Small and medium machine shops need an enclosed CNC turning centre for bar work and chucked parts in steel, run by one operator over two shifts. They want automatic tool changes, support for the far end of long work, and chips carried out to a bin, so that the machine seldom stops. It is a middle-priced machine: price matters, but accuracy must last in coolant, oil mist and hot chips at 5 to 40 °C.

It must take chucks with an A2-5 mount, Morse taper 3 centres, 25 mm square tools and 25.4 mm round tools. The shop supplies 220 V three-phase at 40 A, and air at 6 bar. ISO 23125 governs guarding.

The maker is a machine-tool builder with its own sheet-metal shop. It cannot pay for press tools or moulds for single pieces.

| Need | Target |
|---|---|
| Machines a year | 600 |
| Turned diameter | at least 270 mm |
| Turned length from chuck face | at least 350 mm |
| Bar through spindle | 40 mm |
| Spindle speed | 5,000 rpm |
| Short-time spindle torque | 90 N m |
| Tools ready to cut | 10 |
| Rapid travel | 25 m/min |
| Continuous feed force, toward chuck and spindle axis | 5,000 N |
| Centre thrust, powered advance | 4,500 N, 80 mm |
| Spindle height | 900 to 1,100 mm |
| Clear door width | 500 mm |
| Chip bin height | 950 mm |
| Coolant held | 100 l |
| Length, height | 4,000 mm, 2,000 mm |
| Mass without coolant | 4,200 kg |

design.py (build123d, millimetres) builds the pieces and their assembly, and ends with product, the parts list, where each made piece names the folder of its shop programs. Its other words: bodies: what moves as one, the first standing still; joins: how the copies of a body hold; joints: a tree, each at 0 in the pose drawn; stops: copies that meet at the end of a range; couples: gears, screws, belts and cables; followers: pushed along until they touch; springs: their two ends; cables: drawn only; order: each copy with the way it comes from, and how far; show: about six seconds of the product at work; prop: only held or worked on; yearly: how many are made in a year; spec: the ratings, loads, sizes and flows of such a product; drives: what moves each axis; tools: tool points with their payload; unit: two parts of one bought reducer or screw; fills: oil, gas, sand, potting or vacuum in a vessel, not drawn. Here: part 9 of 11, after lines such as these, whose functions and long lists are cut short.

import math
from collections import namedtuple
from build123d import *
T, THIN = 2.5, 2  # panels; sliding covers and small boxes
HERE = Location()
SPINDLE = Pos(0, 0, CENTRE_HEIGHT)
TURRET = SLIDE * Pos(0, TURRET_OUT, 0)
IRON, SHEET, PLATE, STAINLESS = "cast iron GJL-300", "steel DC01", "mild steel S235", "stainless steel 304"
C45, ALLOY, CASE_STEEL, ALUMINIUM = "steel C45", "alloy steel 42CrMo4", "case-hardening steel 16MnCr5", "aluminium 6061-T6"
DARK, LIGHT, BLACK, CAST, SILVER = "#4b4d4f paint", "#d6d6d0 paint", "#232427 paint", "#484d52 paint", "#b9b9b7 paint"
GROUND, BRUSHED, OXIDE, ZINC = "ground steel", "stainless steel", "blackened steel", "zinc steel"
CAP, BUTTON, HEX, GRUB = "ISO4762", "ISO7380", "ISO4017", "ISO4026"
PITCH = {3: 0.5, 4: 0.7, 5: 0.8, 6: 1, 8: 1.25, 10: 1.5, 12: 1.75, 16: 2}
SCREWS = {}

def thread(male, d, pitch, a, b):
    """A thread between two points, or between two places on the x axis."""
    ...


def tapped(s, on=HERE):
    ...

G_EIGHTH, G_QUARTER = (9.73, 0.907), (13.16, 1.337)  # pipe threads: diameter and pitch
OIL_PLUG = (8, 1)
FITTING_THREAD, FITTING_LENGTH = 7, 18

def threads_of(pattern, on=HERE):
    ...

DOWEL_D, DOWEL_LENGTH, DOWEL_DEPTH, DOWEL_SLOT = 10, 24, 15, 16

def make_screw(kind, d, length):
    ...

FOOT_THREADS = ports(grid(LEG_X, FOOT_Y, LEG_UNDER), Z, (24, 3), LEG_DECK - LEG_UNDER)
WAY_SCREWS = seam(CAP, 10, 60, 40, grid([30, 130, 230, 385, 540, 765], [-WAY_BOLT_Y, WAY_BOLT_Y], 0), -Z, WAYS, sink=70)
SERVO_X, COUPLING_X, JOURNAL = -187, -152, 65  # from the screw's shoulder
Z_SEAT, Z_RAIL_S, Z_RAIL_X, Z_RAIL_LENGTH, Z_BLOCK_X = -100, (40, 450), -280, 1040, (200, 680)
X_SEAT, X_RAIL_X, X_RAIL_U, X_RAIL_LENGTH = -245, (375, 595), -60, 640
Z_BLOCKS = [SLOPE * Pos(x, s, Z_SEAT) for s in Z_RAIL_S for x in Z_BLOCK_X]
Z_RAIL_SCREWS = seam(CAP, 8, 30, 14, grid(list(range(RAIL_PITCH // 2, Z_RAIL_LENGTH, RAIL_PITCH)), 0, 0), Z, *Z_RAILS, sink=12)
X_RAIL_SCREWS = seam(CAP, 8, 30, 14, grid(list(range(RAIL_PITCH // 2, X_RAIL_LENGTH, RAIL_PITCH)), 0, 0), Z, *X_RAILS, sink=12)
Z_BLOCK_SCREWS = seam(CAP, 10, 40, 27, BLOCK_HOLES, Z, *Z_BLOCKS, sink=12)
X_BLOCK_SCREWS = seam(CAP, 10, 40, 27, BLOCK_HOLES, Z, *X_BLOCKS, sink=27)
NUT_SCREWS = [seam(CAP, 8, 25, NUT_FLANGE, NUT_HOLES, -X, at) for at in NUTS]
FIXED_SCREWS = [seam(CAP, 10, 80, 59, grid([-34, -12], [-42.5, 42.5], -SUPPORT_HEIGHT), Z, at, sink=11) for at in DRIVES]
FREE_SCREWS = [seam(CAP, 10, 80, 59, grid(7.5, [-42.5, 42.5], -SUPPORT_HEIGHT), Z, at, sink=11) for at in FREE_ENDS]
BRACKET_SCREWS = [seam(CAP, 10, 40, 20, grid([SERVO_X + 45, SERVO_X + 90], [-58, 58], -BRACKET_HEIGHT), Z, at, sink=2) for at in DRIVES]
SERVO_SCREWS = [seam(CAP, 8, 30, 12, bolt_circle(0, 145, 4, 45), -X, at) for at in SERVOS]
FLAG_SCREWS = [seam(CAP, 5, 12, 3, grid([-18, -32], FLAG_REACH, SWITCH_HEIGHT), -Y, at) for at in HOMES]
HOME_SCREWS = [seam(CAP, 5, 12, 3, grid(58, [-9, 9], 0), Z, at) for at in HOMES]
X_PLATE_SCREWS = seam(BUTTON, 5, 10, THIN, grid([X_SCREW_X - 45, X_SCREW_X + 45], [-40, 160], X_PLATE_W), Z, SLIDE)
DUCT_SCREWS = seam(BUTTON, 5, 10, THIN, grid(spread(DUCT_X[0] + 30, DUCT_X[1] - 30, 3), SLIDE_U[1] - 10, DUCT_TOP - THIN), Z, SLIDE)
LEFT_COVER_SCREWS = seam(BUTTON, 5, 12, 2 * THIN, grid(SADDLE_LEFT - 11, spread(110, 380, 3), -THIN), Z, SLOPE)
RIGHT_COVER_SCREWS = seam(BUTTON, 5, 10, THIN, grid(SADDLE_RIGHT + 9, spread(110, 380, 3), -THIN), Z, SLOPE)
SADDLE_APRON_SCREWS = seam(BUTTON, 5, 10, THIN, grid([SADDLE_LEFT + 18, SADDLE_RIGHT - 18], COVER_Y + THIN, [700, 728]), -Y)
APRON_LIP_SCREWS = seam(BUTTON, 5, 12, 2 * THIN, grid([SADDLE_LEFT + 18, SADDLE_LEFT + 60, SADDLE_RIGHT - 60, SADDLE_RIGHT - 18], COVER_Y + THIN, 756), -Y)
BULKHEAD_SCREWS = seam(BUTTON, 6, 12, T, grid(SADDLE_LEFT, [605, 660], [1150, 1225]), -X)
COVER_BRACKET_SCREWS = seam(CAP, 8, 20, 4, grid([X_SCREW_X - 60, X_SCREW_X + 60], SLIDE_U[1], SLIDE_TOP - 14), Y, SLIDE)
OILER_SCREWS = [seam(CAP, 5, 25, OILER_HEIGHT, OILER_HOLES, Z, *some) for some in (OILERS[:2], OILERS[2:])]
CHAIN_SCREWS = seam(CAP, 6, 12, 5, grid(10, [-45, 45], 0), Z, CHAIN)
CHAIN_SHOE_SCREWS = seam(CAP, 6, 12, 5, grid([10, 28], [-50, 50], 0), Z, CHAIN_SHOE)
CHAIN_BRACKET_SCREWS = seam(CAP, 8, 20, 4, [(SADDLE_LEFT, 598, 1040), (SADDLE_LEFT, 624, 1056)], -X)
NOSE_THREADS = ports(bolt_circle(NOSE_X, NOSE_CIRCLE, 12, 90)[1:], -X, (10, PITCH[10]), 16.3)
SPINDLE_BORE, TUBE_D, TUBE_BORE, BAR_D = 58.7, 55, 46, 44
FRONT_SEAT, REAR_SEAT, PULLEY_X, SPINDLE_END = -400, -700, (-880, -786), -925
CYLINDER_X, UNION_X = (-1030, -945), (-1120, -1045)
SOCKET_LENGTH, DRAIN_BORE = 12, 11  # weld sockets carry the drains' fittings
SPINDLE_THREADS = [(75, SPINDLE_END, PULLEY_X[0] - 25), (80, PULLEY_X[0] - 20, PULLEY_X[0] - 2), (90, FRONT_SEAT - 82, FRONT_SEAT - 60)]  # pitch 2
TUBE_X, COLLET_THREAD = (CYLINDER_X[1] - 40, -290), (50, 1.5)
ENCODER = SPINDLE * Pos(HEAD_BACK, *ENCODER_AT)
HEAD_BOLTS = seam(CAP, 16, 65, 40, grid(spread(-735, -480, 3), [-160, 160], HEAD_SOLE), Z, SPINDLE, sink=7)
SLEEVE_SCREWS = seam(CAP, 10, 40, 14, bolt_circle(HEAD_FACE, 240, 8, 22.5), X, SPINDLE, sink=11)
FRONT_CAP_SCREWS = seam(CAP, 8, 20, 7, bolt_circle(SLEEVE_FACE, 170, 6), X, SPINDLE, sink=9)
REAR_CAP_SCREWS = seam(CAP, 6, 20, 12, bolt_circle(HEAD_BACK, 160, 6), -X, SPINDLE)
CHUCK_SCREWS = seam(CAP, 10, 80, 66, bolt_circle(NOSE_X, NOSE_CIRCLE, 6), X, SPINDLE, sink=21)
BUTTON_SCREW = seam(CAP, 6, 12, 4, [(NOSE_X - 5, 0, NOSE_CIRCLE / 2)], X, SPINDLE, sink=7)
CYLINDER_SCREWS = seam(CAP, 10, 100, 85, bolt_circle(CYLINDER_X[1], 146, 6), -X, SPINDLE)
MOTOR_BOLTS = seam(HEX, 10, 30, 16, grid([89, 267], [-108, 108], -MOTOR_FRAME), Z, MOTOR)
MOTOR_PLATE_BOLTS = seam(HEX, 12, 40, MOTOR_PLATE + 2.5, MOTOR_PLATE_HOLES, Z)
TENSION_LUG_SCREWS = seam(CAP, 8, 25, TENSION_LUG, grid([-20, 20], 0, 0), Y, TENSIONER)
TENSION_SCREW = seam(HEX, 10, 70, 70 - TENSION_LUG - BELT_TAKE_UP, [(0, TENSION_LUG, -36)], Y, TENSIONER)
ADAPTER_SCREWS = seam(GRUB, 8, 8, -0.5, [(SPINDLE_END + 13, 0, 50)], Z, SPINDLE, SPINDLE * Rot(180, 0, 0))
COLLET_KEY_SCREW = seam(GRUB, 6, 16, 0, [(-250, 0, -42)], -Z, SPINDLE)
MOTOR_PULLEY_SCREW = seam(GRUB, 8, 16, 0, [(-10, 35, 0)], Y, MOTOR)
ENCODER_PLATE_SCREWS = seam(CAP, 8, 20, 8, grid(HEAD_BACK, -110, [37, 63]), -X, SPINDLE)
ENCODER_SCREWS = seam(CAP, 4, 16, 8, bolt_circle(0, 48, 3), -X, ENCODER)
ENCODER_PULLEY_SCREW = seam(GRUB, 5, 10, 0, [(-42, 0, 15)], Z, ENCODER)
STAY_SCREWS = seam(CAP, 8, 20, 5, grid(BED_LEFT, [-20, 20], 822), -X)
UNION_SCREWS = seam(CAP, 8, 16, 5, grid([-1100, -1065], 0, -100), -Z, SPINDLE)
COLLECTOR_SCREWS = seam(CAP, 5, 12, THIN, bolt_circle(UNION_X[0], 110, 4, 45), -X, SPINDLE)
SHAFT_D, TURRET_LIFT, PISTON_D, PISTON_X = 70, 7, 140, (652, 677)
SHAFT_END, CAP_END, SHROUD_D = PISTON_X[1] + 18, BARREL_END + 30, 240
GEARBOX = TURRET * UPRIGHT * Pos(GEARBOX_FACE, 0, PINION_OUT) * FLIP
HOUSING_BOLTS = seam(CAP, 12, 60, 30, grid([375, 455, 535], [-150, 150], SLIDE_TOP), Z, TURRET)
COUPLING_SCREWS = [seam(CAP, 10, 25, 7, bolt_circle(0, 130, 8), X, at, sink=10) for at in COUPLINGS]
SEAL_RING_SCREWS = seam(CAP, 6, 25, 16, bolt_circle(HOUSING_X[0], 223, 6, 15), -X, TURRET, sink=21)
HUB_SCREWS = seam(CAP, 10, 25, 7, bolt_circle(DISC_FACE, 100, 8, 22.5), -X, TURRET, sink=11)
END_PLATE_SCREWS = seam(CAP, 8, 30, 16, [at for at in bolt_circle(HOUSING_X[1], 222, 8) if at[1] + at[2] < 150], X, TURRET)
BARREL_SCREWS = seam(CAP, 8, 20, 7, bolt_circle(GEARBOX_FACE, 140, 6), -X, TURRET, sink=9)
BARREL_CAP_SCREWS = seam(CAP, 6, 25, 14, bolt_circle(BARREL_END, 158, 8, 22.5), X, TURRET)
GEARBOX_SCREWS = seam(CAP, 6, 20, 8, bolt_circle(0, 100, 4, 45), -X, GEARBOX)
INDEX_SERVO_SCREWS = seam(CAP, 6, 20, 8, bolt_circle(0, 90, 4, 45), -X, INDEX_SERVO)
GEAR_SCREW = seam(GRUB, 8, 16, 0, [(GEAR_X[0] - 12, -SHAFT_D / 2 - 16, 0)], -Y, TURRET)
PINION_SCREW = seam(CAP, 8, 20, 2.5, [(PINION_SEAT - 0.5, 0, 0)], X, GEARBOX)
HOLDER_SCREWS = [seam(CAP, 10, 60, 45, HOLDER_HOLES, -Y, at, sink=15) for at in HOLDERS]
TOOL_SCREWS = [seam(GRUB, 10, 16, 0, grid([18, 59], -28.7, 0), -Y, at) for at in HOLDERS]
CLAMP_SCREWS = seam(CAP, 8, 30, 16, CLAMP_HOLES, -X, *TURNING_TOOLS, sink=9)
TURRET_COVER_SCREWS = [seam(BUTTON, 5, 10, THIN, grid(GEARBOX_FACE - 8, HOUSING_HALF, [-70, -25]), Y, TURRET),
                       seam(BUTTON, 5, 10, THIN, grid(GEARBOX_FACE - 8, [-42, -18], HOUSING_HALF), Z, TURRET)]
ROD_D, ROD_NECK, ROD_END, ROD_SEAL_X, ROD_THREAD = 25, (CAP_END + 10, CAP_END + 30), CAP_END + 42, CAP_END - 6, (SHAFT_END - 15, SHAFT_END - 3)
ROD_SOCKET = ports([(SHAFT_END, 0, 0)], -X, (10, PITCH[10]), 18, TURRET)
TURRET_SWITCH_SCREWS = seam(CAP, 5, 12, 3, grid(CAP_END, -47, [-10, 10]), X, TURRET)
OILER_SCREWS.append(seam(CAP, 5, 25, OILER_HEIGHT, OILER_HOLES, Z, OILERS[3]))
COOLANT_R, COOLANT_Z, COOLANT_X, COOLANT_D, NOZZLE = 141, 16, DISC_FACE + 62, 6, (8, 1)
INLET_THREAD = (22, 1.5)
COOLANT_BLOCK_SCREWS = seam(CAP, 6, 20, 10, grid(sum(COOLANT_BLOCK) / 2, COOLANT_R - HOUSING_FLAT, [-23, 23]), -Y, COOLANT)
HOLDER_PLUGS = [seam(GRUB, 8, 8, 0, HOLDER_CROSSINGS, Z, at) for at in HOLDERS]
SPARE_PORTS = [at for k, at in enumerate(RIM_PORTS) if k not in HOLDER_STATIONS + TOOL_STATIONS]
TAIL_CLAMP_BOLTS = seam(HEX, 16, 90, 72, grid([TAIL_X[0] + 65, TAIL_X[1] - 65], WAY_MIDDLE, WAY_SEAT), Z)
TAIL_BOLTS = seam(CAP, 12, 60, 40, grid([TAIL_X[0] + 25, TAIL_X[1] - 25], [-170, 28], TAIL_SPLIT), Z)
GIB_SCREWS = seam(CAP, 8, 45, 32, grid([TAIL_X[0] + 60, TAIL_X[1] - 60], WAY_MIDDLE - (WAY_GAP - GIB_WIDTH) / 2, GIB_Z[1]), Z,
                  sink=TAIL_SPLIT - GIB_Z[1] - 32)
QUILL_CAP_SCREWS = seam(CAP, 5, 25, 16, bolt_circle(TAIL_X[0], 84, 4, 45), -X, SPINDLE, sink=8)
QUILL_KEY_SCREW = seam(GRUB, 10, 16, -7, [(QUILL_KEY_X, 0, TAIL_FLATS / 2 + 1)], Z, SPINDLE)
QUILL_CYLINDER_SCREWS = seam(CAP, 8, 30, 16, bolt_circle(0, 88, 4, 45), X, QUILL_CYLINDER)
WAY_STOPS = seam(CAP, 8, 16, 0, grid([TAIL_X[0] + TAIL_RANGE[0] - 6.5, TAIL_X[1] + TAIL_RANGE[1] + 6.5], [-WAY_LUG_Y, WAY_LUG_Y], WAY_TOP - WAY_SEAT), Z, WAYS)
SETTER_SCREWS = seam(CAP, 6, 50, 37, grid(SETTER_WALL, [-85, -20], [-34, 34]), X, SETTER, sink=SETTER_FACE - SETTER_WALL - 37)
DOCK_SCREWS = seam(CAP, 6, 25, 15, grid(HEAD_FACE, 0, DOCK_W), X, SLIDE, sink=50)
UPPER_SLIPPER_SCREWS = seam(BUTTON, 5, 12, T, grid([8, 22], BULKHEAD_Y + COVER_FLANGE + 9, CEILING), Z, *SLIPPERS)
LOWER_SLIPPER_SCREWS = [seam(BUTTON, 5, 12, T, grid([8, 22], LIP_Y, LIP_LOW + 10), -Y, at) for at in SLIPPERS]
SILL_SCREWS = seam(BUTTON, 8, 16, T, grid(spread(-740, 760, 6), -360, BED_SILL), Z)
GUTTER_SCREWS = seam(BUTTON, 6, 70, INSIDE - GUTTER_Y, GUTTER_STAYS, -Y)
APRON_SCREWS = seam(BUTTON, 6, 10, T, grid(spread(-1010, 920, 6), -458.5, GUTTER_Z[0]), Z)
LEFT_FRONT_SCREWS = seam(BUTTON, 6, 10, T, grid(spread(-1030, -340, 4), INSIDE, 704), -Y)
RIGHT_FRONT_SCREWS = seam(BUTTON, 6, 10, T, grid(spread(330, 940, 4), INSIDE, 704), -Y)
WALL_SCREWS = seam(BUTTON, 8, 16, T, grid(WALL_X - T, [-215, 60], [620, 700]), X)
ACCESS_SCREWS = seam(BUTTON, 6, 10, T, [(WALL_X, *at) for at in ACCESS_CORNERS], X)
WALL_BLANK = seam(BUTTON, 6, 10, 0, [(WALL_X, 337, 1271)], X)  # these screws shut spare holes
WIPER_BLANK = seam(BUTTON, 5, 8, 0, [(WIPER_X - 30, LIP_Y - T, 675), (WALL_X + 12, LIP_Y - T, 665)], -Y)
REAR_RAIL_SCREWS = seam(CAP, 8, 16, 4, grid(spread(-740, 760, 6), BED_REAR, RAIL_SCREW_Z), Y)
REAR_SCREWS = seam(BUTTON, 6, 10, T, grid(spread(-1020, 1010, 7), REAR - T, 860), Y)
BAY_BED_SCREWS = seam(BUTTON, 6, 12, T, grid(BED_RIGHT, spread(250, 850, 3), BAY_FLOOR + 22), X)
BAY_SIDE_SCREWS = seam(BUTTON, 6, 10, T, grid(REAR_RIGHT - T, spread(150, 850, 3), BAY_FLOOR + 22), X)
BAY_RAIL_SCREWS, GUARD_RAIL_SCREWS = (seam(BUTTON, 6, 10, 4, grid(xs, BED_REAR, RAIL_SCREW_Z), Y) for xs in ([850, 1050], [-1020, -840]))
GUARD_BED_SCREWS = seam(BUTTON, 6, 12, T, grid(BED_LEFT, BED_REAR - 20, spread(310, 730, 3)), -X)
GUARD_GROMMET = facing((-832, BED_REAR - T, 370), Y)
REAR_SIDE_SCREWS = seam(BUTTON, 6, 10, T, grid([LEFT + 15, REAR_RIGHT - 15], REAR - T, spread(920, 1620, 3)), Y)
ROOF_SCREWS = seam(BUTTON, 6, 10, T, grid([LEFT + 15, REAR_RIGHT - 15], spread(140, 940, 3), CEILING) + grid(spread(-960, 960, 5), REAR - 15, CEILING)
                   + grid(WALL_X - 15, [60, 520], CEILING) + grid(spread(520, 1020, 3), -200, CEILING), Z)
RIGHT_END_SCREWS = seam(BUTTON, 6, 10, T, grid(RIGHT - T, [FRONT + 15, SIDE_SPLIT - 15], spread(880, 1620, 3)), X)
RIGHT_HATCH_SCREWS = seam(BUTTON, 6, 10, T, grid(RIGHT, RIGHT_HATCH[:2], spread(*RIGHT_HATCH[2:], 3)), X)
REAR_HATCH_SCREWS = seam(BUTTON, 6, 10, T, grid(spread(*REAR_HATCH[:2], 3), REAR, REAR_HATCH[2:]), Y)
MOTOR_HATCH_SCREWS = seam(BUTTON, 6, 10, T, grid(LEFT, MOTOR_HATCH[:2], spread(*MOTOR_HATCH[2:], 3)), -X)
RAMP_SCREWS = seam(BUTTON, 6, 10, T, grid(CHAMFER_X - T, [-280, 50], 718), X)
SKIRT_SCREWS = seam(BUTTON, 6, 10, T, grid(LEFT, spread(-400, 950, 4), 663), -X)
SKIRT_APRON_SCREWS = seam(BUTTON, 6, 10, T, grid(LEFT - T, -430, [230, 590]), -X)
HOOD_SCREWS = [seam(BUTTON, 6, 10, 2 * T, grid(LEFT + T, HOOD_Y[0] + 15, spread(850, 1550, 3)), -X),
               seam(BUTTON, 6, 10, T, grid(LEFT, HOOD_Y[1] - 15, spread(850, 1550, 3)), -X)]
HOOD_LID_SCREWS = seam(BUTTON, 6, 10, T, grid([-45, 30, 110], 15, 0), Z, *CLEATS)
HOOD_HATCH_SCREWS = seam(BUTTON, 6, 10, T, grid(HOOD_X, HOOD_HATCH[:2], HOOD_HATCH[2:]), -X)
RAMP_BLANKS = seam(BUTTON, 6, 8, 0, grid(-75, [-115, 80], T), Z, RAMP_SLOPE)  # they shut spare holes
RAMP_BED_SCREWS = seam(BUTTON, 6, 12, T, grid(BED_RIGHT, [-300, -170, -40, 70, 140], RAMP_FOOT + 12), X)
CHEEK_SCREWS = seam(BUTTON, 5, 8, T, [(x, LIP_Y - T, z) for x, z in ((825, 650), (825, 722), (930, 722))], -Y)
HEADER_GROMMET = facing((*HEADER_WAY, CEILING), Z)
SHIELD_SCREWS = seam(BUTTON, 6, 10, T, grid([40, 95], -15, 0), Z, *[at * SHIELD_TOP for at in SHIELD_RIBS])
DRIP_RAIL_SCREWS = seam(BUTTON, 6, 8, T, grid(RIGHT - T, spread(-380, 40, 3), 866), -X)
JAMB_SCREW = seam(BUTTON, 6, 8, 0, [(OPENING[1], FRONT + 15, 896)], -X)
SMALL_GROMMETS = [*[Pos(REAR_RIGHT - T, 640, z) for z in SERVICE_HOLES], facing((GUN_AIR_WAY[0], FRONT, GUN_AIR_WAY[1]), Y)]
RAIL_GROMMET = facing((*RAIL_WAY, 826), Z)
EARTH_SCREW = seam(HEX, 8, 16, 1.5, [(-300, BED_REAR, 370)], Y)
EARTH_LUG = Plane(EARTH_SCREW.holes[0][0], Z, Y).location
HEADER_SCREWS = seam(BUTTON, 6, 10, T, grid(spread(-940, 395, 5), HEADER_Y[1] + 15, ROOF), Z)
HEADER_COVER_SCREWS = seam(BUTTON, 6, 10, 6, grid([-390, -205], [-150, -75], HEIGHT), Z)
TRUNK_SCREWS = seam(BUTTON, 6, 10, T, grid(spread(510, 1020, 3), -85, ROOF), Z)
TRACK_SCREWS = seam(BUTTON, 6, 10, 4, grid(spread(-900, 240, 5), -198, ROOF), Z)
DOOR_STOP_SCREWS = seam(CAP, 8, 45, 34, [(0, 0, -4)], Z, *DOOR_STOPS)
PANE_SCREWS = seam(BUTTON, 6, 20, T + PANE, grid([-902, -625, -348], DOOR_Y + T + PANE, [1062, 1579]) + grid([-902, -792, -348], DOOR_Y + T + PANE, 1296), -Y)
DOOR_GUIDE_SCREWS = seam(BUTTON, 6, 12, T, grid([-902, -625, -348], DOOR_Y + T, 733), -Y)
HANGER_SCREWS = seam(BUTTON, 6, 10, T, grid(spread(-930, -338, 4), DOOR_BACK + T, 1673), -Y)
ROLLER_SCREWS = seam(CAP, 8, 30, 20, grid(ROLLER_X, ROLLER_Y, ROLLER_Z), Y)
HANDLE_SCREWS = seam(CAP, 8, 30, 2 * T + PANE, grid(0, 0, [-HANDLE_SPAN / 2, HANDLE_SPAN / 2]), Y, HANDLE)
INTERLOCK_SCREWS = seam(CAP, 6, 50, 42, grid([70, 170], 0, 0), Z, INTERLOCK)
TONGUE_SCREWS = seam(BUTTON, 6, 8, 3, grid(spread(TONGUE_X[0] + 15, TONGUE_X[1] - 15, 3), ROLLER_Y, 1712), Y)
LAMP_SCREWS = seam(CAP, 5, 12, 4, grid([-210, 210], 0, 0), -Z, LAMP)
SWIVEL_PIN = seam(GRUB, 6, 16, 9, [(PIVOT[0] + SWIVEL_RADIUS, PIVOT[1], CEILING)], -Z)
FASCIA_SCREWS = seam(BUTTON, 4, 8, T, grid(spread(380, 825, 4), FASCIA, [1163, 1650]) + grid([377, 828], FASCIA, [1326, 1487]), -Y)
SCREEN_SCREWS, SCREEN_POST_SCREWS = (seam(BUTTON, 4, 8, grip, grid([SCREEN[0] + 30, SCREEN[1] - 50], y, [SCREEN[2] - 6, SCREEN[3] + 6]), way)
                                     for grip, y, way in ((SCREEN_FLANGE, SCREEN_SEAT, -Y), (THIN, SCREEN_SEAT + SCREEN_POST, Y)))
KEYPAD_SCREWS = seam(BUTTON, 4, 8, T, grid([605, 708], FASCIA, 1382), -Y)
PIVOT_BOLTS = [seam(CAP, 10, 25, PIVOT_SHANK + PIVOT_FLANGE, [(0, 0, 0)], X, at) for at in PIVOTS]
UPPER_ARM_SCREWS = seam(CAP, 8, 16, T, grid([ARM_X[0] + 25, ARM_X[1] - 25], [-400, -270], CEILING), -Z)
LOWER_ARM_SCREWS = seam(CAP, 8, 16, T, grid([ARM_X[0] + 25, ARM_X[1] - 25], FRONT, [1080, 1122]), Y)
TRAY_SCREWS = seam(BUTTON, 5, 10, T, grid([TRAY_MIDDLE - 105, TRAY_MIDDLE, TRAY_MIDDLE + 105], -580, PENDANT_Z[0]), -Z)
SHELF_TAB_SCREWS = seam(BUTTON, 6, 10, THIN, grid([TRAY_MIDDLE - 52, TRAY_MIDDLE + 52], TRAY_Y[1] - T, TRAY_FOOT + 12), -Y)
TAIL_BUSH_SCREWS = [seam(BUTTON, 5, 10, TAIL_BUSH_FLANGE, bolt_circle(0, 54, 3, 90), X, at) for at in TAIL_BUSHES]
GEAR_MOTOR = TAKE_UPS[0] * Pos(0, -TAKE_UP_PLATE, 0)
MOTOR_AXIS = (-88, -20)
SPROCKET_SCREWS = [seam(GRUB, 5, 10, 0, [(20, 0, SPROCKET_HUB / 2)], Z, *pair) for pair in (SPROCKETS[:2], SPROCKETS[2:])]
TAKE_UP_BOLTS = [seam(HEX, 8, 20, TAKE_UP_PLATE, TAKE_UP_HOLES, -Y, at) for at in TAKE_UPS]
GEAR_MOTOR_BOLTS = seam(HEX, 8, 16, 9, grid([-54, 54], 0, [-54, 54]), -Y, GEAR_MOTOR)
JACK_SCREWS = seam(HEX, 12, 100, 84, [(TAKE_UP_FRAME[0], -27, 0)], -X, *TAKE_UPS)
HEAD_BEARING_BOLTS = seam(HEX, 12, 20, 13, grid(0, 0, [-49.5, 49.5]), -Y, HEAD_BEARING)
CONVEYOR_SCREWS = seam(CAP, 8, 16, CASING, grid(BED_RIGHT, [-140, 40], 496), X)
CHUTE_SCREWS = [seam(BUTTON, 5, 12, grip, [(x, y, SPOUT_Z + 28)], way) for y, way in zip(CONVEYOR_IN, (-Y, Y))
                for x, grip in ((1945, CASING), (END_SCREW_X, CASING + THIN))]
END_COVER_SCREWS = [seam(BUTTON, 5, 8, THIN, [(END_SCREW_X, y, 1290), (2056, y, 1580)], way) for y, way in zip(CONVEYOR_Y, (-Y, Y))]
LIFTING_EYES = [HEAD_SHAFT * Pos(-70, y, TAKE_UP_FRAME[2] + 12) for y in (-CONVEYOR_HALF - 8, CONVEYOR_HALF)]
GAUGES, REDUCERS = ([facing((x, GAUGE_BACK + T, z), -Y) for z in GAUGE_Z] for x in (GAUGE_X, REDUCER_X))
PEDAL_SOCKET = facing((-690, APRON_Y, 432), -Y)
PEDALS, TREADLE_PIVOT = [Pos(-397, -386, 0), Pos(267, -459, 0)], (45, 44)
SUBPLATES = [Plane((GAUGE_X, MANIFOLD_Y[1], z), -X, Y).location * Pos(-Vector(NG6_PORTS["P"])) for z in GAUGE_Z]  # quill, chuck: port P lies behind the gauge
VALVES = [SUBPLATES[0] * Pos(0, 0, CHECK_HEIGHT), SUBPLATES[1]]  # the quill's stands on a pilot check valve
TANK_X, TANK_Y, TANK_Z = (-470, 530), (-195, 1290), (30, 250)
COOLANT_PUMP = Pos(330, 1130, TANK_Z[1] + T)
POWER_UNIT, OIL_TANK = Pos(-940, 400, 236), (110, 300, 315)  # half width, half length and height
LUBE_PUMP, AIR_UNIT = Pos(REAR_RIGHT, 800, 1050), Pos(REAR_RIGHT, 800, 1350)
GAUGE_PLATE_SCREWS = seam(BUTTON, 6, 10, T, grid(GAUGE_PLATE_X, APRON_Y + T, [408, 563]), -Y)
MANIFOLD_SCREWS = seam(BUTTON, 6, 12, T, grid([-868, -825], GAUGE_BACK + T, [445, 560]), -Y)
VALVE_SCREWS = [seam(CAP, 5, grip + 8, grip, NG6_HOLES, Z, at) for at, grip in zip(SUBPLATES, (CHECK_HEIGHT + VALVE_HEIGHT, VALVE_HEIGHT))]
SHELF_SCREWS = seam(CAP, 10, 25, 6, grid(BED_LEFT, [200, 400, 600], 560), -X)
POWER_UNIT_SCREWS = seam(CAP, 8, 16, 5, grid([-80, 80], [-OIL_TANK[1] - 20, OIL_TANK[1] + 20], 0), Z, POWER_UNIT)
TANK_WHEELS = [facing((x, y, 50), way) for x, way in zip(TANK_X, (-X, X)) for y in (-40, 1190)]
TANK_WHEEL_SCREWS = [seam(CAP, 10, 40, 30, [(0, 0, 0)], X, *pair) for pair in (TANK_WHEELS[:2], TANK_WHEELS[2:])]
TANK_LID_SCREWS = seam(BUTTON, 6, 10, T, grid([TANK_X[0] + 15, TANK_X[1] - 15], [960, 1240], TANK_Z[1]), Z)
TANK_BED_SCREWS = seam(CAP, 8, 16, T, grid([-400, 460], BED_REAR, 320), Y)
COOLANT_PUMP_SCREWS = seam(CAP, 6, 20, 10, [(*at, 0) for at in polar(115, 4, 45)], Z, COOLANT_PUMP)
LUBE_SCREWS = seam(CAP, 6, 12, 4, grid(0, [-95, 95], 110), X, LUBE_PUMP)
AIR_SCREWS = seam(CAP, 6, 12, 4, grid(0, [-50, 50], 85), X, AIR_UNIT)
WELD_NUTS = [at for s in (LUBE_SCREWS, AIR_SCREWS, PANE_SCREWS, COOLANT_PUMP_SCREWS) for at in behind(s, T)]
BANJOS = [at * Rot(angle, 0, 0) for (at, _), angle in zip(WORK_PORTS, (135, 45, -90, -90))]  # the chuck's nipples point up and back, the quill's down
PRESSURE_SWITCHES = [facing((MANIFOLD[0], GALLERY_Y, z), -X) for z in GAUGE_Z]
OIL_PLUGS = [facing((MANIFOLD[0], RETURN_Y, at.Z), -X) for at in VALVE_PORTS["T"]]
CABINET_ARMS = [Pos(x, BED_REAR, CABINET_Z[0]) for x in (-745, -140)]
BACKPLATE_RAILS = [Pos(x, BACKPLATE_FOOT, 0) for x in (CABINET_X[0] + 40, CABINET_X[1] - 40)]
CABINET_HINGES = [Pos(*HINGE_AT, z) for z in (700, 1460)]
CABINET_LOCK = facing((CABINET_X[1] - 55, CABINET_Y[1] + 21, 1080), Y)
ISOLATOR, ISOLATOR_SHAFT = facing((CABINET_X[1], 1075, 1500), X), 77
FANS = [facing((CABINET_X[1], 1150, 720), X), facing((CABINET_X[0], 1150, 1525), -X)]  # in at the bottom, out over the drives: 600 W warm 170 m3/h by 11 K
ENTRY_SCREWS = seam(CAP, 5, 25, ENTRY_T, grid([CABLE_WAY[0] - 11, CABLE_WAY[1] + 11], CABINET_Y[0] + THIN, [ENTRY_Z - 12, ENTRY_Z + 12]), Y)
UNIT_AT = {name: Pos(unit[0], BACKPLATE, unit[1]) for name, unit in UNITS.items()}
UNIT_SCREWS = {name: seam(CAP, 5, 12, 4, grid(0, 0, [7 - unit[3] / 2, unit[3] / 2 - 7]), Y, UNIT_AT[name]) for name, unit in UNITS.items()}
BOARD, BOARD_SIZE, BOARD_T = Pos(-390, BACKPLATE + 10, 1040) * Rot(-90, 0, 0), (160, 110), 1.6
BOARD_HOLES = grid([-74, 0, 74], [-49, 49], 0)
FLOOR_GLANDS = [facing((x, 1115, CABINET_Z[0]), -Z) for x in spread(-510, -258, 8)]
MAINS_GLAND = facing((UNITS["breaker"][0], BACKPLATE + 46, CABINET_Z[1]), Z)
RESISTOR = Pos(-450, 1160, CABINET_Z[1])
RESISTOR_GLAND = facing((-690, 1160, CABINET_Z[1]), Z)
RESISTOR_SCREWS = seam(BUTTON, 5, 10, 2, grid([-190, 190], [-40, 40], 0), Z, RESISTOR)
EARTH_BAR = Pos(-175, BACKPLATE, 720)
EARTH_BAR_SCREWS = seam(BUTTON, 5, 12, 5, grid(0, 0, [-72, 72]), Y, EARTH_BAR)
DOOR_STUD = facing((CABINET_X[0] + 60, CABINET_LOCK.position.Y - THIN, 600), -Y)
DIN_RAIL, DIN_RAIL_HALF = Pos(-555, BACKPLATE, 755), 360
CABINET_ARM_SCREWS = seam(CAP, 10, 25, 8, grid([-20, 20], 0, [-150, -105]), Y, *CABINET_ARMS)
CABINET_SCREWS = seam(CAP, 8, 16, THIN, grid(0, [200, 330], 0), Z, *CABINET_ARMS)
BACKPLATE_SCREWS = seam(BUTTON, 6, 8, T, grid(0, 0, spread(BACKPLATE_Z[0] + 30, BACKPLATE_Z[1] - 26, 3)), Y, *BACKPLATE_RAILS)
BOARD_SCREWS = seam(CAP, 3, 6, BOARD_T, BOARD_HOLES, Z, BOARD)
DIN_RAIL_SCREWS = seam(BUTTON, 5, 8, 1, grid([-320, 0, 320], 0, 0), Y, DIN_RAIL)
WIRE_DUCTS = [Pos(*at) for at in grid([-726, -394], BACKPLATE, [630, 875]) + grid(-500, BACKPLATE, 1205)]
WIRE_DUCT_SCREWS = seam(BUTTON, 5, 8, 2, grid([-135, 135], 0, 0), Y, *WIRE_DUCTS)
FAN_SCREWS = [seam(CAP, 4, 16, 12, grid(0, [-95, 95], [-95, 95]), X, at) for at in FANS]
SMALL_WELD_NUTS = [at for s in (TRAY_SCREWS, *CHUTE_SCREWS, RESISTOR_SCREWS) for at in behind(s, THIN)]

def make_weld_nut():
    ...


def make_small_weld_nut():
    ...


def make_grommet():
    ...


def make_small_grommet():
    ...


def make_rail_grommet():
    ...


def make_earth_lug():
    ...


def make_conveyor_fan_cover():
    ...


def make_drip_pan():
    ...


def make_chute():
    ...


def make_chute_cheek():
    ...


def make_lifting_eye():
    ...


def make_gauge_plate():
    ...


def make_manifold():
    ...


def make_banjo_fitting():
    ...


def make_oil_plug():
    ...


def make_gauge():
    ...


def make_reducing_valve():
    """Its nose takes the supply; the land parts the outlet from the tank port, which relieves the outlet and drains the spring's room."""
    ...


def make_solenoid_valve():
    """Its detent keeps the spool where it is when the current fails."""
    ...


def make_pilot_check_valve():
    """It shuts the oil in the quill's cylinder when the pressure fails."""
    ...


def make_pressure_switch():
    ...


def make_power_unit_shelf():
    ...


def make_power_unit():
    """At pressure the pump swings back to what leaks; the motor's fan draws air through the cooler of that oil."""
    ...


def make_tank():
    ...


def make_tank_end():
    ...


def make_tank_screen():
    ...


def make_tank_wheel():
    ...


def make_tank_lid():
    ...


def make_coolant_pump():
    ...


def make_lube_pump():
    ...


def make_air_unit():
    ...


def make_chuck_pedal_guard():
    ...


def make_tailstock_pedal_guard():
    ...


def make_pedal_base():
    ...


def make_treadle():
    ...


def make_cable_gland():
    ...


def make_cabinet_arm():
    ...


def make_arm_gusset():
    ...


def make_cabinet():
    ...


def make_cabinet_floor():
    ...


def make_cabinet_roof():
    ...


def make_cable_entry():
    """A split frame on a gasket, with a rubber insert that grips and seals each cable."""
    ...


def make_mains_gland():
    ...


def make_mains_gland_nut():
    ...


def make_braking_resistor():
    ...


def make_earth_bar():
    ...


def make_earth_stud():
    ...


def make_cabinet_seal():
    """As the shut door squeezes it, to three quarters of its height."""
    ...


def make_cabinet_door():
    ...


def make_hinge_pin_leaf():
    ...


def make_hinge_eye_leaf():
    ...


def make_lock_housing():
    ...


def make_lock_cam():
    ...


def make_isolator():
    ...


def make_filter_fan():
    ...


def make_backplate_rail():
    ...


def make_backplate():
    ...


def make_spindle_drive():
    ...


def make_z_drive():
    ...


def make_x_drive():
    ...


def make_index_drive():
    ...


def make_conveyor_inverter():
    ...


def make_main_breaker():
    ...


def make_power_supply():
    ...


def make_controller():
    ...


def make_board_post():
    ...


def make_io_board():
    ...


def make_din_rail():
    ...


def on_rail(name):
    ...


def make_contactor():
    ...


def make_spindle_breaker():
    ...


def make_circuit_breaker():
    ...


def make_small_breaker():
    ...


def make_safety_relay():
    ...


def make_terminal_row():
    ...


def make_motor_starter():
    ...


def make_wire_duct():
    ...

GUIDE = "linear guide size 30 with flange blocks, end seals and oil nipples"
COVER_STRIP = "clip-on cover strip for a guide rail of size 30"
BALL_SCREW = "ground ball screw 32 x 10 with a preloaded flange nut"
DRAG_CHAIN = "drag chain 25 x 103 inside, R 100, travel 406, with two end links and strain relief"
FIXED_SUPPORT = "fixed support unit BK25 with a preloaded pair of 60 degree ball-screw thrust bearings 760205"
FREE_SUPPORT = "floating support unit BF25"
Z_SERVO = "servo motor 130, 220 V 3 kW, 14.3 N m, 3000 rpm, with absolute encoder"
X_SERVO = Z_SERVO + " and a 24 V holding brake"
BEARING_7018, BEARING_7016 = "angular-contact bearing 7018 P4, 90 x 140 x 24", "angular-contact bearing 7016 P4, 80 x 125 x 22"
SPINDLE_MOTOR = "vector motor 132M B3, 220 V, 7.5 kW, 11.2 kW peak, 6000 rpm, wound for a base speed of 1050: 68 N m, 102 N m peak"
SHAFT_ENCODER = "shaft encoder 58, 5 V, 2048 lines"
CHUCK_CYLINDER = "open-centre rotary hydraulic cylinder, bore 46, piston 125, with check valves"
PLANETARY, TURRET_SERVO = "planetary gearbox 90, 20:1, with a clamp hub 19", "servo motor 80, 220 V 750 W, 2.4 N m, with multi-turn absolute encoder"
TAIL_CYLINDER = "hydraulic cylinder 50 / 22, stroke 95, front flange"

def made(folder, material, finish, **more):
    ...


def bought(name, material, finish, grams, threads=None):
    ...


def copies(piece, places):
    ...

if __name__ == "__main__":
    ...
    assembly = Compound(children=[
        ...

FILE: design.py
        GEAR_MOTOR * Pos(0, *MOTOR_AXIS) * make_conveyor_fan_cover(),  # Conveyor fan cover-1
        HERE * make_drip_pan(),  # Drip pan-1
        HERE * make_chute(),  # Chute-1
        HERE * make_chute_cheek(),  # Chute cheek-1
        *copies(make_lifting_eye(), LIFTING_EYES),  # Lifting eye
        HERE * make_gauge_plate(),  # Gauge plate-1
        HERE * make_manifold(),  # Manifold-1
        *copies(make_gauge(), GAUGES),  # Gauge
        *copies(make_reducing_valve(), REDUCERS),  # Reducing valve
        *copies(make_solenoid_valve(), VALVES),  # Solenoid valve
        SUBPLATES[0] * make_pilot_check_valve(),  # Pilot check valve-1
        *copies(make_pressure_switch(), PRESSURE_SWITCHES),  # Pressure switch
        HERE * make_power_unit_shelf(),  # Power unit shelf-1
        POWER_UNIT * make_power_unit(),  # Power unit-1
        HERE * make_tank(),  # Tank-1
        *copies(make_tank_end(), [Pos(0, y, 0) for y in (TANK_Y[0] - T, TANK_Y[1])]),  # Tank end
        HERE * make_tank_screen(),  # Tank screen-1
        *copies(make_banjo_fitting(), BANJOS),  # Banjo fitting
        *copies(make_oil_plug(), SPARE_PORTS + OIL_PLUGS),  # Oil plug
        *copies(make_weld_nut(), WELD_NUTS),  # Weld nut
        *copies(make_small_weld_nut(), SMALL_WELD_NUTS),  # Small weld nut
        *copies(make_grommet(), [HEADER_GROMMET, GUARD_GROMMET]),  # Grommet
        *copies(make_small_grommet(), SMALL_GROMMETS),  # Small grommet
        RAIL_GROMMET * make_rail_grommet(),  # Rail grommet-1
        EARTH_LUG * make_earth_lug(),  # Earth lug-1
        *copies(make_tank_wheel(), TANK_WHEELS),  # Tank wheel
        HERE * make_tank_lid(),  # Tank lid-1
        COOLANT_PUMP * make_coolant_pump(),  # Coolant pump-1
        LUBE_PUMP * make_lube_pump(),  # Lube pump-1
        AIR_UNIT * make_air_unit(),  # Air unit-1
        PEDALS[0] * make_chuck_pedal_guard(),  # Chuck pedal guard-1
        PEDALS[1] * make_tailstock_pedal_guard(),  # Tailstock pedal guard-1
        *copies(make_pedal_base(), PEDALS),  # Pedal base
        *copies(make_treadle(), PEDALS),  # Treadle
        *copies(make_cable_gland(), [PEDAL_SOCKET, *FLOOR_GLANDS, RESISTOR_GLAND]),  # Cable gland
        *copies(make_cabinet_arm(), CABINET_ARMS),  # Cabinet arm
        *copies(make_arm_gusset(), CABINET_ARMS),  # Arm gusset
        HERE * make_cabinet(),  # Cabinet-1
        HERE * make_cabinet_floor(),  # Cabinet floor-1
        HERE * make_cabinet_roof(),  # Cabinet roof-1
        HERE * make_cable_entry(),  # Cable entry-1
        MAINS_GLAND * make_mains_gland(),  # Mains gland-1
        MAINS_GLAND * Pos(-THIN - 6, 0, 0) * make_mains_gland_nut(),  # Mains gland nut-1
        RESISTOR * make_braking_resistor(),  # Braking resistor-1
        EARTH_BAR * make_earth_bar(),  # Earth bar-1
        DOOR_STUD * make_earth_stud(),  # Earth stud-1
        HERE * make_cabinet_seal(),  # Cabinet seal-1
        HERE * make_cabinet_door(),  # Cabinet door-1
        *copies(make_hinge_pin_leaf(), CABINET_HINGES),  # Hinge pin leaf
        *copies(make_hinge_eye_leaf(), CABINET_HINGES),  # Hinge eye leaf
        CABINET_LOCK * make_lock_housing(),  # Lock housing-1
        CABINET_LOCK * make_lock_cam(),  # Lock cam-1
        ISOLATOR * make_isolator(),  # Isolator-1
        *copies(make_filter_fan(), FANS),  # Filter fan
        HERE * make_backplate(),  # Backplate-1
        *copies(make_backplate_rail(), BACKPLATE_RAILS),  # Backplate rail
        UNIT_AT["spindle"] * make_spindle_drive(),  # Spindle drive-1
        UNIT_AT["z"] * make_z_drive(),  # Z drive-1
        UNIT_AT["x"] * make_x_drive(),  # X drive-1
        UNIT_AT["index"] * make_index_drive(),  # Index drive-1
        UNIT_AT["conveyor"] * make_conveyor_inverter(),  # Conveyor inverter-1
        UNIT_AT["breaker"] * make_main_breaker(),  # Main breaker-1
        UNIT_AT["supply"] * make_power_supply(),  # Power supply-1
        UNIT_AT["control"] * make_controller(),  # Controller-1
        *copies(make_board_post(), [BOARD * Pos(x, y, -10) for x, y, _ in BOARD_HOLES]),  # Board post
        BOARD * make_io_board(),  # IO board-1
        DIN_RAIL * make_din_rail(),  # DIN rail-1
        *copies(make_contactor(), on_rail("contactor")),  # Contactor
        *copies(make_spindle_breaker(), on_rail("spindle breaker")),  # Spindle breaker
        *copies(make_circuit_breaker(), on_rail("axis breaker")),  # Circuit breaker
        *copies(make_small_breaker(), on_rail("small breaker")),  # Small breaker
        *copies(make_safety_relay(), on_rail("relay")),  # Safety relay
        *copies(make_terminal_row(), on_rail("terminals")),  # Terminal row
        *copies(make_motor_starter(), on_rail("starter")),  # Motor starter
        *copies(make_wire_duct(), WIRE_DUCTS),  # Wire duct

        *copies(make_screw(HEX, 8, 16), SCREWS[HEX, 8, 16]),  # Hex bolt M8x16
        *copies(make_screw(HEX, 8, 20), SCREWS[HEX, 8, 20]),  # Hex bolt M8x20
        *copies(make_screw(HEX, 10, 30), SCREWS[HEX, 10, 30]),  # Hex bolt M10x30
        *copies(make_screw(HEX, 10, 70), SCREWS[HEX, 10, 70]),  # Hex bolt M10x70
        *copies(make_screw(HEX, 12, 20), SCREWS[HEX, 12, 20]),  # Hex bolt M12x20
        *copies(make_screw(HEX, 12, 40), SCREWS[HEX, 12, 40]),  # Hex bolt M12x40
        *copies(make_screw(HEX, 12, 100), SCREWS[HEX, 12, 100]),  # Hex bolt M12x100
        *copies(make_screw(HEX, 16, 90), SCREWS[HEX, 16, 90]),  # Hex bolt M16x90
        *copies(make_screw(GRUB, 5, 10), SCREWS[GRUB, 5, 10]),  # Set screw M5x10
        *copies(make_screw(GRUB, 6, 16), SCREWS[GRUB, 6, 16]),  # Set screw M6x16
        *copies(make_screw(GRUB, 8, 8), SCREWS[GRUB, 8, 8]),  # Set screw M8x8
        *copies(make_screw(GRUB, 8, 16), SCREWS[GRUB, 8, 16]),  # Set screw M8x16
        *copies(make_screw(GRUB, 10, 16), SCREWS[GRUB, 10, 16]),  # Set screw M10x16
        *copies(make_screw(CAP, 3, 6), SCREWS[CAP, 3, 6]),  # Cap screw M3x6
        *copies(make_screw(CAP, 4, 16), SCREWS[CAP, 4, 16]),  # Cap screw M4x16
        *copies(make_screw(CAP, 5, 12), SCREWS[CAP, 5, 12]),  # Cap screw M5x12
        *copies(make_screw(CAP, 5, 25), SCREWS[CAP, 5, 25]),  # Cap screw M5x25
        *copies(make_screw(CAP, 5, 50), SCREWS[CAP, 5, 50]),  # Cap screw M5x50
        *copies(make_screw(CAP, 5, 90), SCREWS[CAP, 5, 90]),  # Cap screw M5x90
        *copies(make_screw(CAP, 6, 12), SCREWS[CAP, 6, 12]),  # Cap screw M6x12
        *copies(make_screw(CAP, 6, 20), SCREWS[CAP, 6, 20]),  # Cap screw M6x20
        *copies(make_screw(CAP, 6, 25), SCREWS[CAP, 6, 25]),  # Cap screw M6x25
        *copies(make_screw(CAP, 6, 50), SCREWS[CAP, 6, 50]),  # Cap screw M6x50
        *copies(make_screw(CAP, 8, 16), SCREWS[CAP, 8, 16]),  # Cap screw M8x16
        *copies(make_screw(CAP, 8, 20), SCREWS[CAP, 8, 20]),  # Cap screw M8x20
        *copies(make_screw(CAP, 8, 25), SCREWS[CAP, 8, 25]),  # Cap screw M8x25
        *copies(make_screw(CAP, 8, 30), SCREWS[CAP, 8, 30]),  # Cap screw M8x30
        *copies(make_screw(CAP, 8, 45), SCREWS[CAP, 8, 45]),  # Cap screw M8x45
        *copies(make_screw(CAP, 10, 25), SCREWS[CAP, 10, 25]),  # Cap screw M10x25
        *copies(make_screw(CAP, 10, 40), SCREWS[CAP, 10, 40]),  # Cap screw M10x40
        *copies(make_screw(CAP, 10, 60), SCREWS[CAP, 10, 60]),  # Cap screw M10x60
        *copies(make_screw(CAP, 10, 80), SCREWS[CAP, 10, 80]),  # Cap screw M10x80
        *copies(make_screw(CAP, 10, 100), SCREWS[CAP, 10, 100]),  # Cap screw M10x100
        *copies(make_screw(CAP, 12, 60), SCREWS[CAP, 12, 60]),  # Cap screw M12x60
        *copies(make_screw(CAP, 16, 65), SCREWS[CAP, 16, 65]),  # Cap screw M16x65
        *copies(make_screw(BUTTON, 4, 8), SCREWS[BUTTON, 4, 8]),  # Button screw M4x8
        *copies(make_screw(BUTTON, 5, 8), SCREWS[BUTTON, 5, 8]),  # Button screw M5x8
        *copies(make_screw(BUTTON, 5, 10), SCREWS[BUTTON, 5, 10]),  # Button screw M5x10
        *copies(make_screw(BUTTON, 5, 12), SCREWS[BUTTON, 5, 12]),  # Button screw M5x12
        *copies(make_screw(BUTTON, 6, 8), SCREWS[BUTTON, 6, 8]),  # Button screw M6x8
        *copies(make_screw(BUTTON, 6, 10), SCREWS[BUTTON, 6, 10]),  # Button screw M6x10
        *copies(make_screw(BUTTON, 6, 12), SCREWS[BUTTON, 6, 12]),  # Button screw M6x12
        *copies(make_screw(BUTTON, 6, 20), SCREWS[BUTTON, 6, 20]),  # Button screw M6x20
        *copies(make_screw(BUTTON, 6, 70), SCREWS[BUTTON, 6, 70]),  # Button screw M6x70
        *copies(make_screw(BUTTON, 8, 16), SCREWS[BUTTON, 8, 16]),  # Button screw M8x16
    ])

product = {
    "name": "CNC turning centre",
    "yearly": 600,
    "pieces": {
        "Bed": made("bed", IRON, CAST, threads=threads_of(FOOT_THREADS)),
        "Levelling pad": made("levelling_pad", C45, OXIDE),
        "Levelling screw": made("levelling_screw", C45, OXIDE, threads=thread(True, 24, 3, 18, 188)),
        "Levelling nut": {"bought": "ISO4032 M24"},
        "Front way": made("front_way", C45, GROUND),
        "Rear way": made("rear_way", C45, GROUND),
        "Z rail": bought(GUIDE, "bearing steel", GROUND, 4650),
        "X rail": bought(GUIDE, "bearing steel", GROUND, 2860),
        "Z rail strip": bought(f"{COVER_STRIP}, {Z_RAIL_LENGTH} long", "stainless spring steel 301", BRUSHED, 80),
        "X rail strip": bought(f"{COVER_STRIP}, {X_RAIL_LENGTH} long", "stainless spring steel 301", BRUSHED, 49),
        "Guide block": bought(GUIDE, "bearing steel", GROUND, 1090, tapped(Z_BLOCK_SCREWS, Z_BLOCKS[0])),
        "Z ball screw": bought(BALL_SCREW, "bearing steel", "bright steel", 3700, thread(True, 25, 1.5, -JOURNAL, -47)),
        "X ball screw": bought(BALL_SCREW, "bearing steel", "bright steel", 2450, thread(True, 25, 1.5, -JOURNAL, -47)),
        "Ball nut": bought(BALL_SCREW, "bearing steel", "grey steel", 827),
        "Fixed support": bought(FIXED_SUPPORT, C45, OXIDE, 1994),
        "Fixed support bearing": bought(FIXED_SUPPORT, "bearing steel", GROUND, 227),
        "Screw lock nut": bought("precision lock nut M25 x 1.5, 38 x 12", C45, OXIDE, 57, thread(False, 25, 1.5, 0, 12)),
        "Free support": bought(FREE_SUPPORT, C45, OXIDE, 1272),
        "Free support bearing": bought(FREE_SUPPORT, "bearing steel", GROUND, 134),
        "Bellows coupling": bought("bellows coupling 60 N m, 66 x 83, clamp hubs, bores 24 and 20", "aluminium and steel", "aluminium", 562),
        "Servo bracket": made("servo_bracket", "cast iron", CAST),
        "Z servo": bought(Z_SERVO, "aluminium and steel", "black paint", 10090),
        "X servo": bought(X_SERVO, "aluminium and steel", "black paint", 12100),
        "Z servo shaft": bought(Z_SERVO, C45, "steel", 580),
        "X servo shaft": bought(X_SERVO, C45, "steel", 580),
        "Buffer": bought("buffer sleeve 18 x 30, polyurethane on a steel core", "steel", "black plastic", 25),
        "Flange bumper": bought("ring bumper 36 x 50 x 30, polyurethane 90 Shore A", "rubber PU", "black rubber", 34),
        "End bumper": bought("ring bumper 36 x 62 x 30, polyurethane 90 Shore A", "rubber PU", "black rubber", 72),
        "Home flag": made("home_flag", SHEET, ZINC),
        "Switch bracket": made("switch_bracket", SHEET, ZINC),
        "Proximity switch": bought("inductive sensor M12, flush, 2 mm, PNP 24 V", "brass", "nickel", 28, thread(True, 12, 1, 0, 40)),
        "Switch nut": bought("thin lock nut M12 x 1", "brass", "nickel", 4, thread(False, 12, 1, (0, 0, 0), (0, 0, 4))),
        "Saddle": made("saddle", IRON, CAST),
        "Cross slide": made("cross_slide", IRON, CAST),
        "Cover bracket": made("cover_bracket", PLATE, ZINC),
        "Oil manifold": bought("way-oil manifold with five metering valves for tube 4", "brass", "brass", 210),
        "Drag chain": bought(DRAG_CHAIN, "pa6 glass filled", "black plastic", 1150),
        "Drag chain end": bought(DRAG_CHAIN, "pa6 glass filled", "black plastic", 60),
        "Chain bracket": made("chain_bracket", PLATE, ZINC),
        "X screw cover": made("x_screw_cover", STAINLESS, BRUSHED),
        "X top cover": made("x_top_cover", STAINLESS, BRUSHED),
        "Saddle apron": made("saddle_apron", STAINLESS, BRUSHED),
        "Apron lip": made("apron_lip", STAINLESS, BRUSHED),
        "Saddle bulkhead": made("saddle_bulkhead", SHEET, DARK),
        "X wiper": made("x_wiper", "rubber NBR", "#7d8388 plastic"),
        "Left way cover": made("left_way_cover", STAINLESS, BRUSHED),
        "Way cover strap": made("way_cover_strap", STAINLESS, BRUSHED),
        "Saddle seal": made("saddle_seal", "rubber PU", "#a8923a plastic"),
        "Right way cover": made("right_way_cover", STAINLESS, BRUSHED),
        "Upper slipper": made("upper_slipper", "acetal (POM)", "black plastic"),
        "Lower slipper": made("lower_slipper", "acetal (POM)", "black plastic"),
        "Headstock": made("headstock", IRON, CAST),
        "Dowel pin": {"bought": f"ISO2338 {DOWEL_D}x{DOWEL_LENGTH}"},
        "Spindle sleeve": made("spindle_sleeve", IRON, OXIDE),
        "Spindle": made("spindle", CASE_STEEL, GROUND, threads=[thread(True, d, 2, a, b)[0] for d, a, b in SPINDLE_THREADS] + threads_of(NOSE_THREADS)),
        "Drive button": made("drive_button", C45, OXIDE),
        "Front bearing inner": bought(BEARING_7018, "bearing steel", GROUND, 632),
        "Front bearing outer": bought(BEARING_7018, "bearing steel", GROUND, 518),
        "Rear bearing inner": bought(BEARING_7016, "bearing steel", GROUND, 473),
        "Rear bearing outer": bought(BEARING_7016, "bearing steel", GROUND, 387),
        "Front spacer": made("front_spacer", C45, GROUND),
        "Front lock nut": bought("precision lock nut M90 x 2, 120 x 20", C45, OXIDE, 731, thread(False, 90, 2, 0, 20)),
        "Rear spacer": made("rear_spacer", C45, GROUND),
        "Rear lock nut": bought("precision lock nut M80 x 2, 105 x 18", C45, OXIDE, 480, thread(False, 80, 2, 0, 18)),
        "Front cap": made("front_cap", C45, OXIDE),
        "Cap O-ring": {"bought": "ORING 135x3"},
        "Rear cap": made("rear_cap", C45, OXIDE),
        "Spindle pulley": made("spindle_pulley", C45, OXIDE),
        "Timing pulley": made("timing_pulley", ALUMINIUM, "aluminium"),
        "Spindle key": bought("parallel key 12 x 8 x 80", C45, "steel", 58),
        "Motor pulley": made("motor_pulley", C45, OXIDE),
        "Spindle belt": bought("banded cogged V-belt 4 x XPZ 2000, for 50 m/s", "rubber", "black rubber", 650),
        "Spindle motor": bought(SPINDLE_MOTOR, "cast iron and copper", BLACK, 58000),
        "Spindle motor shaft": bought(SPINDLE_MOTOR, C45, "steel", 22000),
        "Motor plate": made("motor_plate", PLATE, CAST),
        "Plate washer": {"bought": "ISO7089 M12"},
        "Tension lug": made("tension_lug", PLATE, ZINC),
        "Tension nut": {"bought": "ISO4032 M10"},
        "Encoder plate": made("encoder_plate", PLATE, ZINC),
        "Encoder": bought(SHAFT_ENCODER, "aluminium", "black paint", 240, tapped(ENCODER_SCREWS, ENCODER)),
        "Encoder shaft": bought(SHAFT_ENCODER, "steel", "steel", 51),
        "Encoder pulley": made("encoder_pulley", ALUMINIUM, "aluminium"),
        "Encoder belt": bought("timing belt 5M, 12 wide, 780 long", "rubber", "black rubber", 25),
        "Cylinder adapter": made("cylinder_adapter", C45, OXIDE, threads=thread(False, 75, 2, SPINDLE_END + 5, PULLEY_X[0] - 22)),
        "Thread pad": bought("brass pad 6.5 x 4 for a set screw M8", "brass", "brass", 1.1),
        "Chuck cylinder": bought(CHUCK_CYLINDER, "steel and aluminium", "aluminium", 7500),
        "Chuck piston": bought(CHUCK_CYLINDER, "steel", "steel", 3200, thread(False, TUBE_D, 2, CYLINDER_X[1] - 40, CYLINDER_X[1] - 10)),
        "Rotary union": bought(CHUCK_CYLINDER, "aluminium", "aluminium", 1500, tapped(UNION_SCREWS, SPINDLE) + tapped(COLLECTOR_SCREWS, SPINDLE)),
        "Union stay": made("union_stay", PLATE, ZINC),
        "Coolant collector": made("coolant_collector", SHEET, DARK),
        "Collector end": made("collector_end", SHEET, DARK),
        "Weld socket": bought("weld socket G1/4, 22 x 12", "steel", DARK, 23, thread(False, *G_QUARTER, 0, SOCKET_LENGTH)),
        "Hose fitting": bought("straight hose fitting G1/4 with a sealing ring", "steel", ZINC, 35, thread(True, *G_QUARTER, -FITTING_THREAD, 0)),
        "Draw tube": made("draw_tube", C45, OXIDE, threads=thread(True, TUBE_D, 2, TUBE_X[0], TUBE_X[0] + 32) + thread(False, *COLLET_THREAD, TUBE_X[1] - 22, TUBE_X[1])),
        "Collet chuck": made("collet_chuck", CASE_STEEL, GROUND),
        "Collet": bought("pull-back spring collet, 44 round", "spring steel", GROUND, 950, thread(True, 50, 1.5, -310, -290)),
        "Workpiece": {**bought("part-turned steel bar 44", "steel", "bright steel", 1500), "prop": True},
        "Turret housing": made("turret_housing", IRON, CAST),
        "Filler plug": bought("screw plug M16 x 1.5", "steel", ZINC, 25, thread(True, 16, 1.5, -12, 0)),
        "Turret shaft seal": bought("rod seal 70 x 80 x 8, NBR", "rubber NBR", "black rubber", 12),
        "Coolant block": made("coolant_block", C45, OXIDE),
        "Coolant plunger": made("coolant_plunger", "bronze CuSn12", "bronze"),
        "Plunger O-ring": {"bought": "ORING 14.5x2"},
        "Plunger spring": made("plunger_spring", STAINLESS, BRUSHED),
        "Coolant inlet": bought("straight hose fitting M22 x 1.5 with a sealing ring", "steel", ZINC, 60, thread(True, *INLET_THREAD, -10, 0)),
        "Coolant nozzle": bought("ball coolant nozzle M8 x 1", "brass", "brass", 6, thread(True, *NOZZLE, -6, 0)),
        "Coolant pipe": bought("bendable copper coolant pipe 5 on a fitting M8 x 1", "copper", "copper", 11, thread(True, *NOZZLE, -6, 0)),
        "Turret bush": made("turret_bush", "bronze CuSn12", "bronze"),
        "Turret coupling": made("turret_coupling", "nitriding steel 31CrMoV9", GROUND),
        "Coupling shroud": made("coupling_shroud", C45, GROUND),
        "Shroud O-ring": {"bought": "ORING 203.5x3"},
        "Tool disc": made("tool_disc", ALLOY, GROUND),
        "Turret shaft": made("turret_shaft", ALLOY, GROUND, threads=thread(True, 50, 1.5, PISTON_X[1] + 3, SHAFT_END) + threads_of(ROD_SOCKET, TURRET)),
        "Turret key": bought("parallel key 20 x 12 x 45", C45, "steel", 77),
        "Index gear": made("index_gear", ALLOY, "steel"),
        "Index pinion": made("index_pinion", ALLOY, "steel"),
        "Pinion washer": bought("large washer 8.4 x 30 x 2", "steel", ZINC, 10),
        "Turret end plate": made("turret_end_plate", C45, OXIDE),
        "Turret cylinder": made("turret_cylinder", IRON, CAST),
        "Clamp spring": made("clamp_spring", "spring steel", "steel"),
        "Shaft O-ring": {"bought": "ORING 69x4"},
        "Turret piston": made("turret_piston", "bronze CuSn12", "bronze"),
        "Piston O-ring": {"bought": "ORING 131x5"},
        "Piston hub O-ring": {"bought": "ORING 54.5x3"},
        "Air fitting": bought("push-in fitting G1/8 for tube 6", "brass", "nickel", 12, thread(True, *G_EIGHTH, -FITTING_THREAD, 0)),
        "Oil fitting": bought("compression fitting M8 x 1 for tube 4", "brass", "brass", 10, thread(True, *OIL_PLUG, -FITTING_THREAD, 0)),
        "Switch rod": made("switch_rod", C45, GROUND, threads=thread(True, 10, PITCH[10], *ROD_THREAD)),
        "Turret switch bracket": made("turret_switch_bracket", SHEET, ZINC),
        "Piston lock nut": bought("precision lock nut M50 x 1.5, 70 x 14", C45, OXIDE, 195, thread(False, 50, 1.5, 0, 14)),
        "Turret cylinder cap": made("turret_cylinder_cap", ALUMINIUM, "aluminium"),
        "Index gearbox": bought(PLANETARY, "steel and aluminium", "black paint", 3900, tapped(INDEX_SERVO_SCREWS, GEARBOX)),
        "Index gearbox shaft": bought(PLANETARY, "steel", "steel", 500, tapped(PINION_SCREW, GEARBOX)),
        "Index gearbox input": bought(PLANETARY, "steel", "steel", 190),
        "Index servo": bought(TURRET_SERVO, "aluminium and steel", "black paint", 2088),
        "Index servo shaft": bought(TURRET_SERVO, C45, "steel", 312),
        "Turret cover": made("turret_cover", SHEET, CAST),
        "Turret cover end": made("turret_cover_end", SHEET, CAST),
        "Boring holder": made("boring_holder", ALLOY, OXIDE),
        "Tool chuck": bought("straight-shank collet chuck ER25, shank 25.4", "steel", GROUND, 620),
        "Boring bar": bought("boring bar 16 with insert, shank 25.4", "steel", "#a08c50 paint", 420),

        "Drill": bought("drill 6 in a sleeve, shank 25.4", "steel", "bright steel", 350),
        "Turning tool": bought("turning tool 25 x 25 with CNMG 12 insert", "steel", OXIDE, 560),
        "Tool clamp": made("tool_clamp", C45, OXIDE),
        "Clamp liner": made("clamp_liner", C45, OXIDE),
        "Tailstock base": made("tailstock_base", IRON, CAST),
        "Tailstock clamp": made("tailstock_clamp", C45, OXIDE),
        "Tailstock gib": made("tailstock_gib", "cast iron", GROUND),
        "Tailstock body": made("tailstock_body", IRON, CAST),
        "Quill": made("quill", CASE_STEEL, GROUND),
        "Quill cap": made("quill_cap", "brass C360", "brass"),
        "Quill O-ring": {"bought": "ORING 69.5x3"},
        "Grease nipple": bought("grease nipple M8 x 1", "steel", ZINC, 5, thread(True, *NOZZLE, -6, 0)),
        "Breather": bought("hooded breather M8 x 1 with a sintered filter", "brass", "brass", 9, thread(True, *NOZZLE, -6, 0)),
        "Live centre": bought("live centre MT3, 60 degrees", "steel", GROUND, 950),
        "Quill cylinder": bought(TAIL_CYLINDER, "steel", "black paint", 3400),
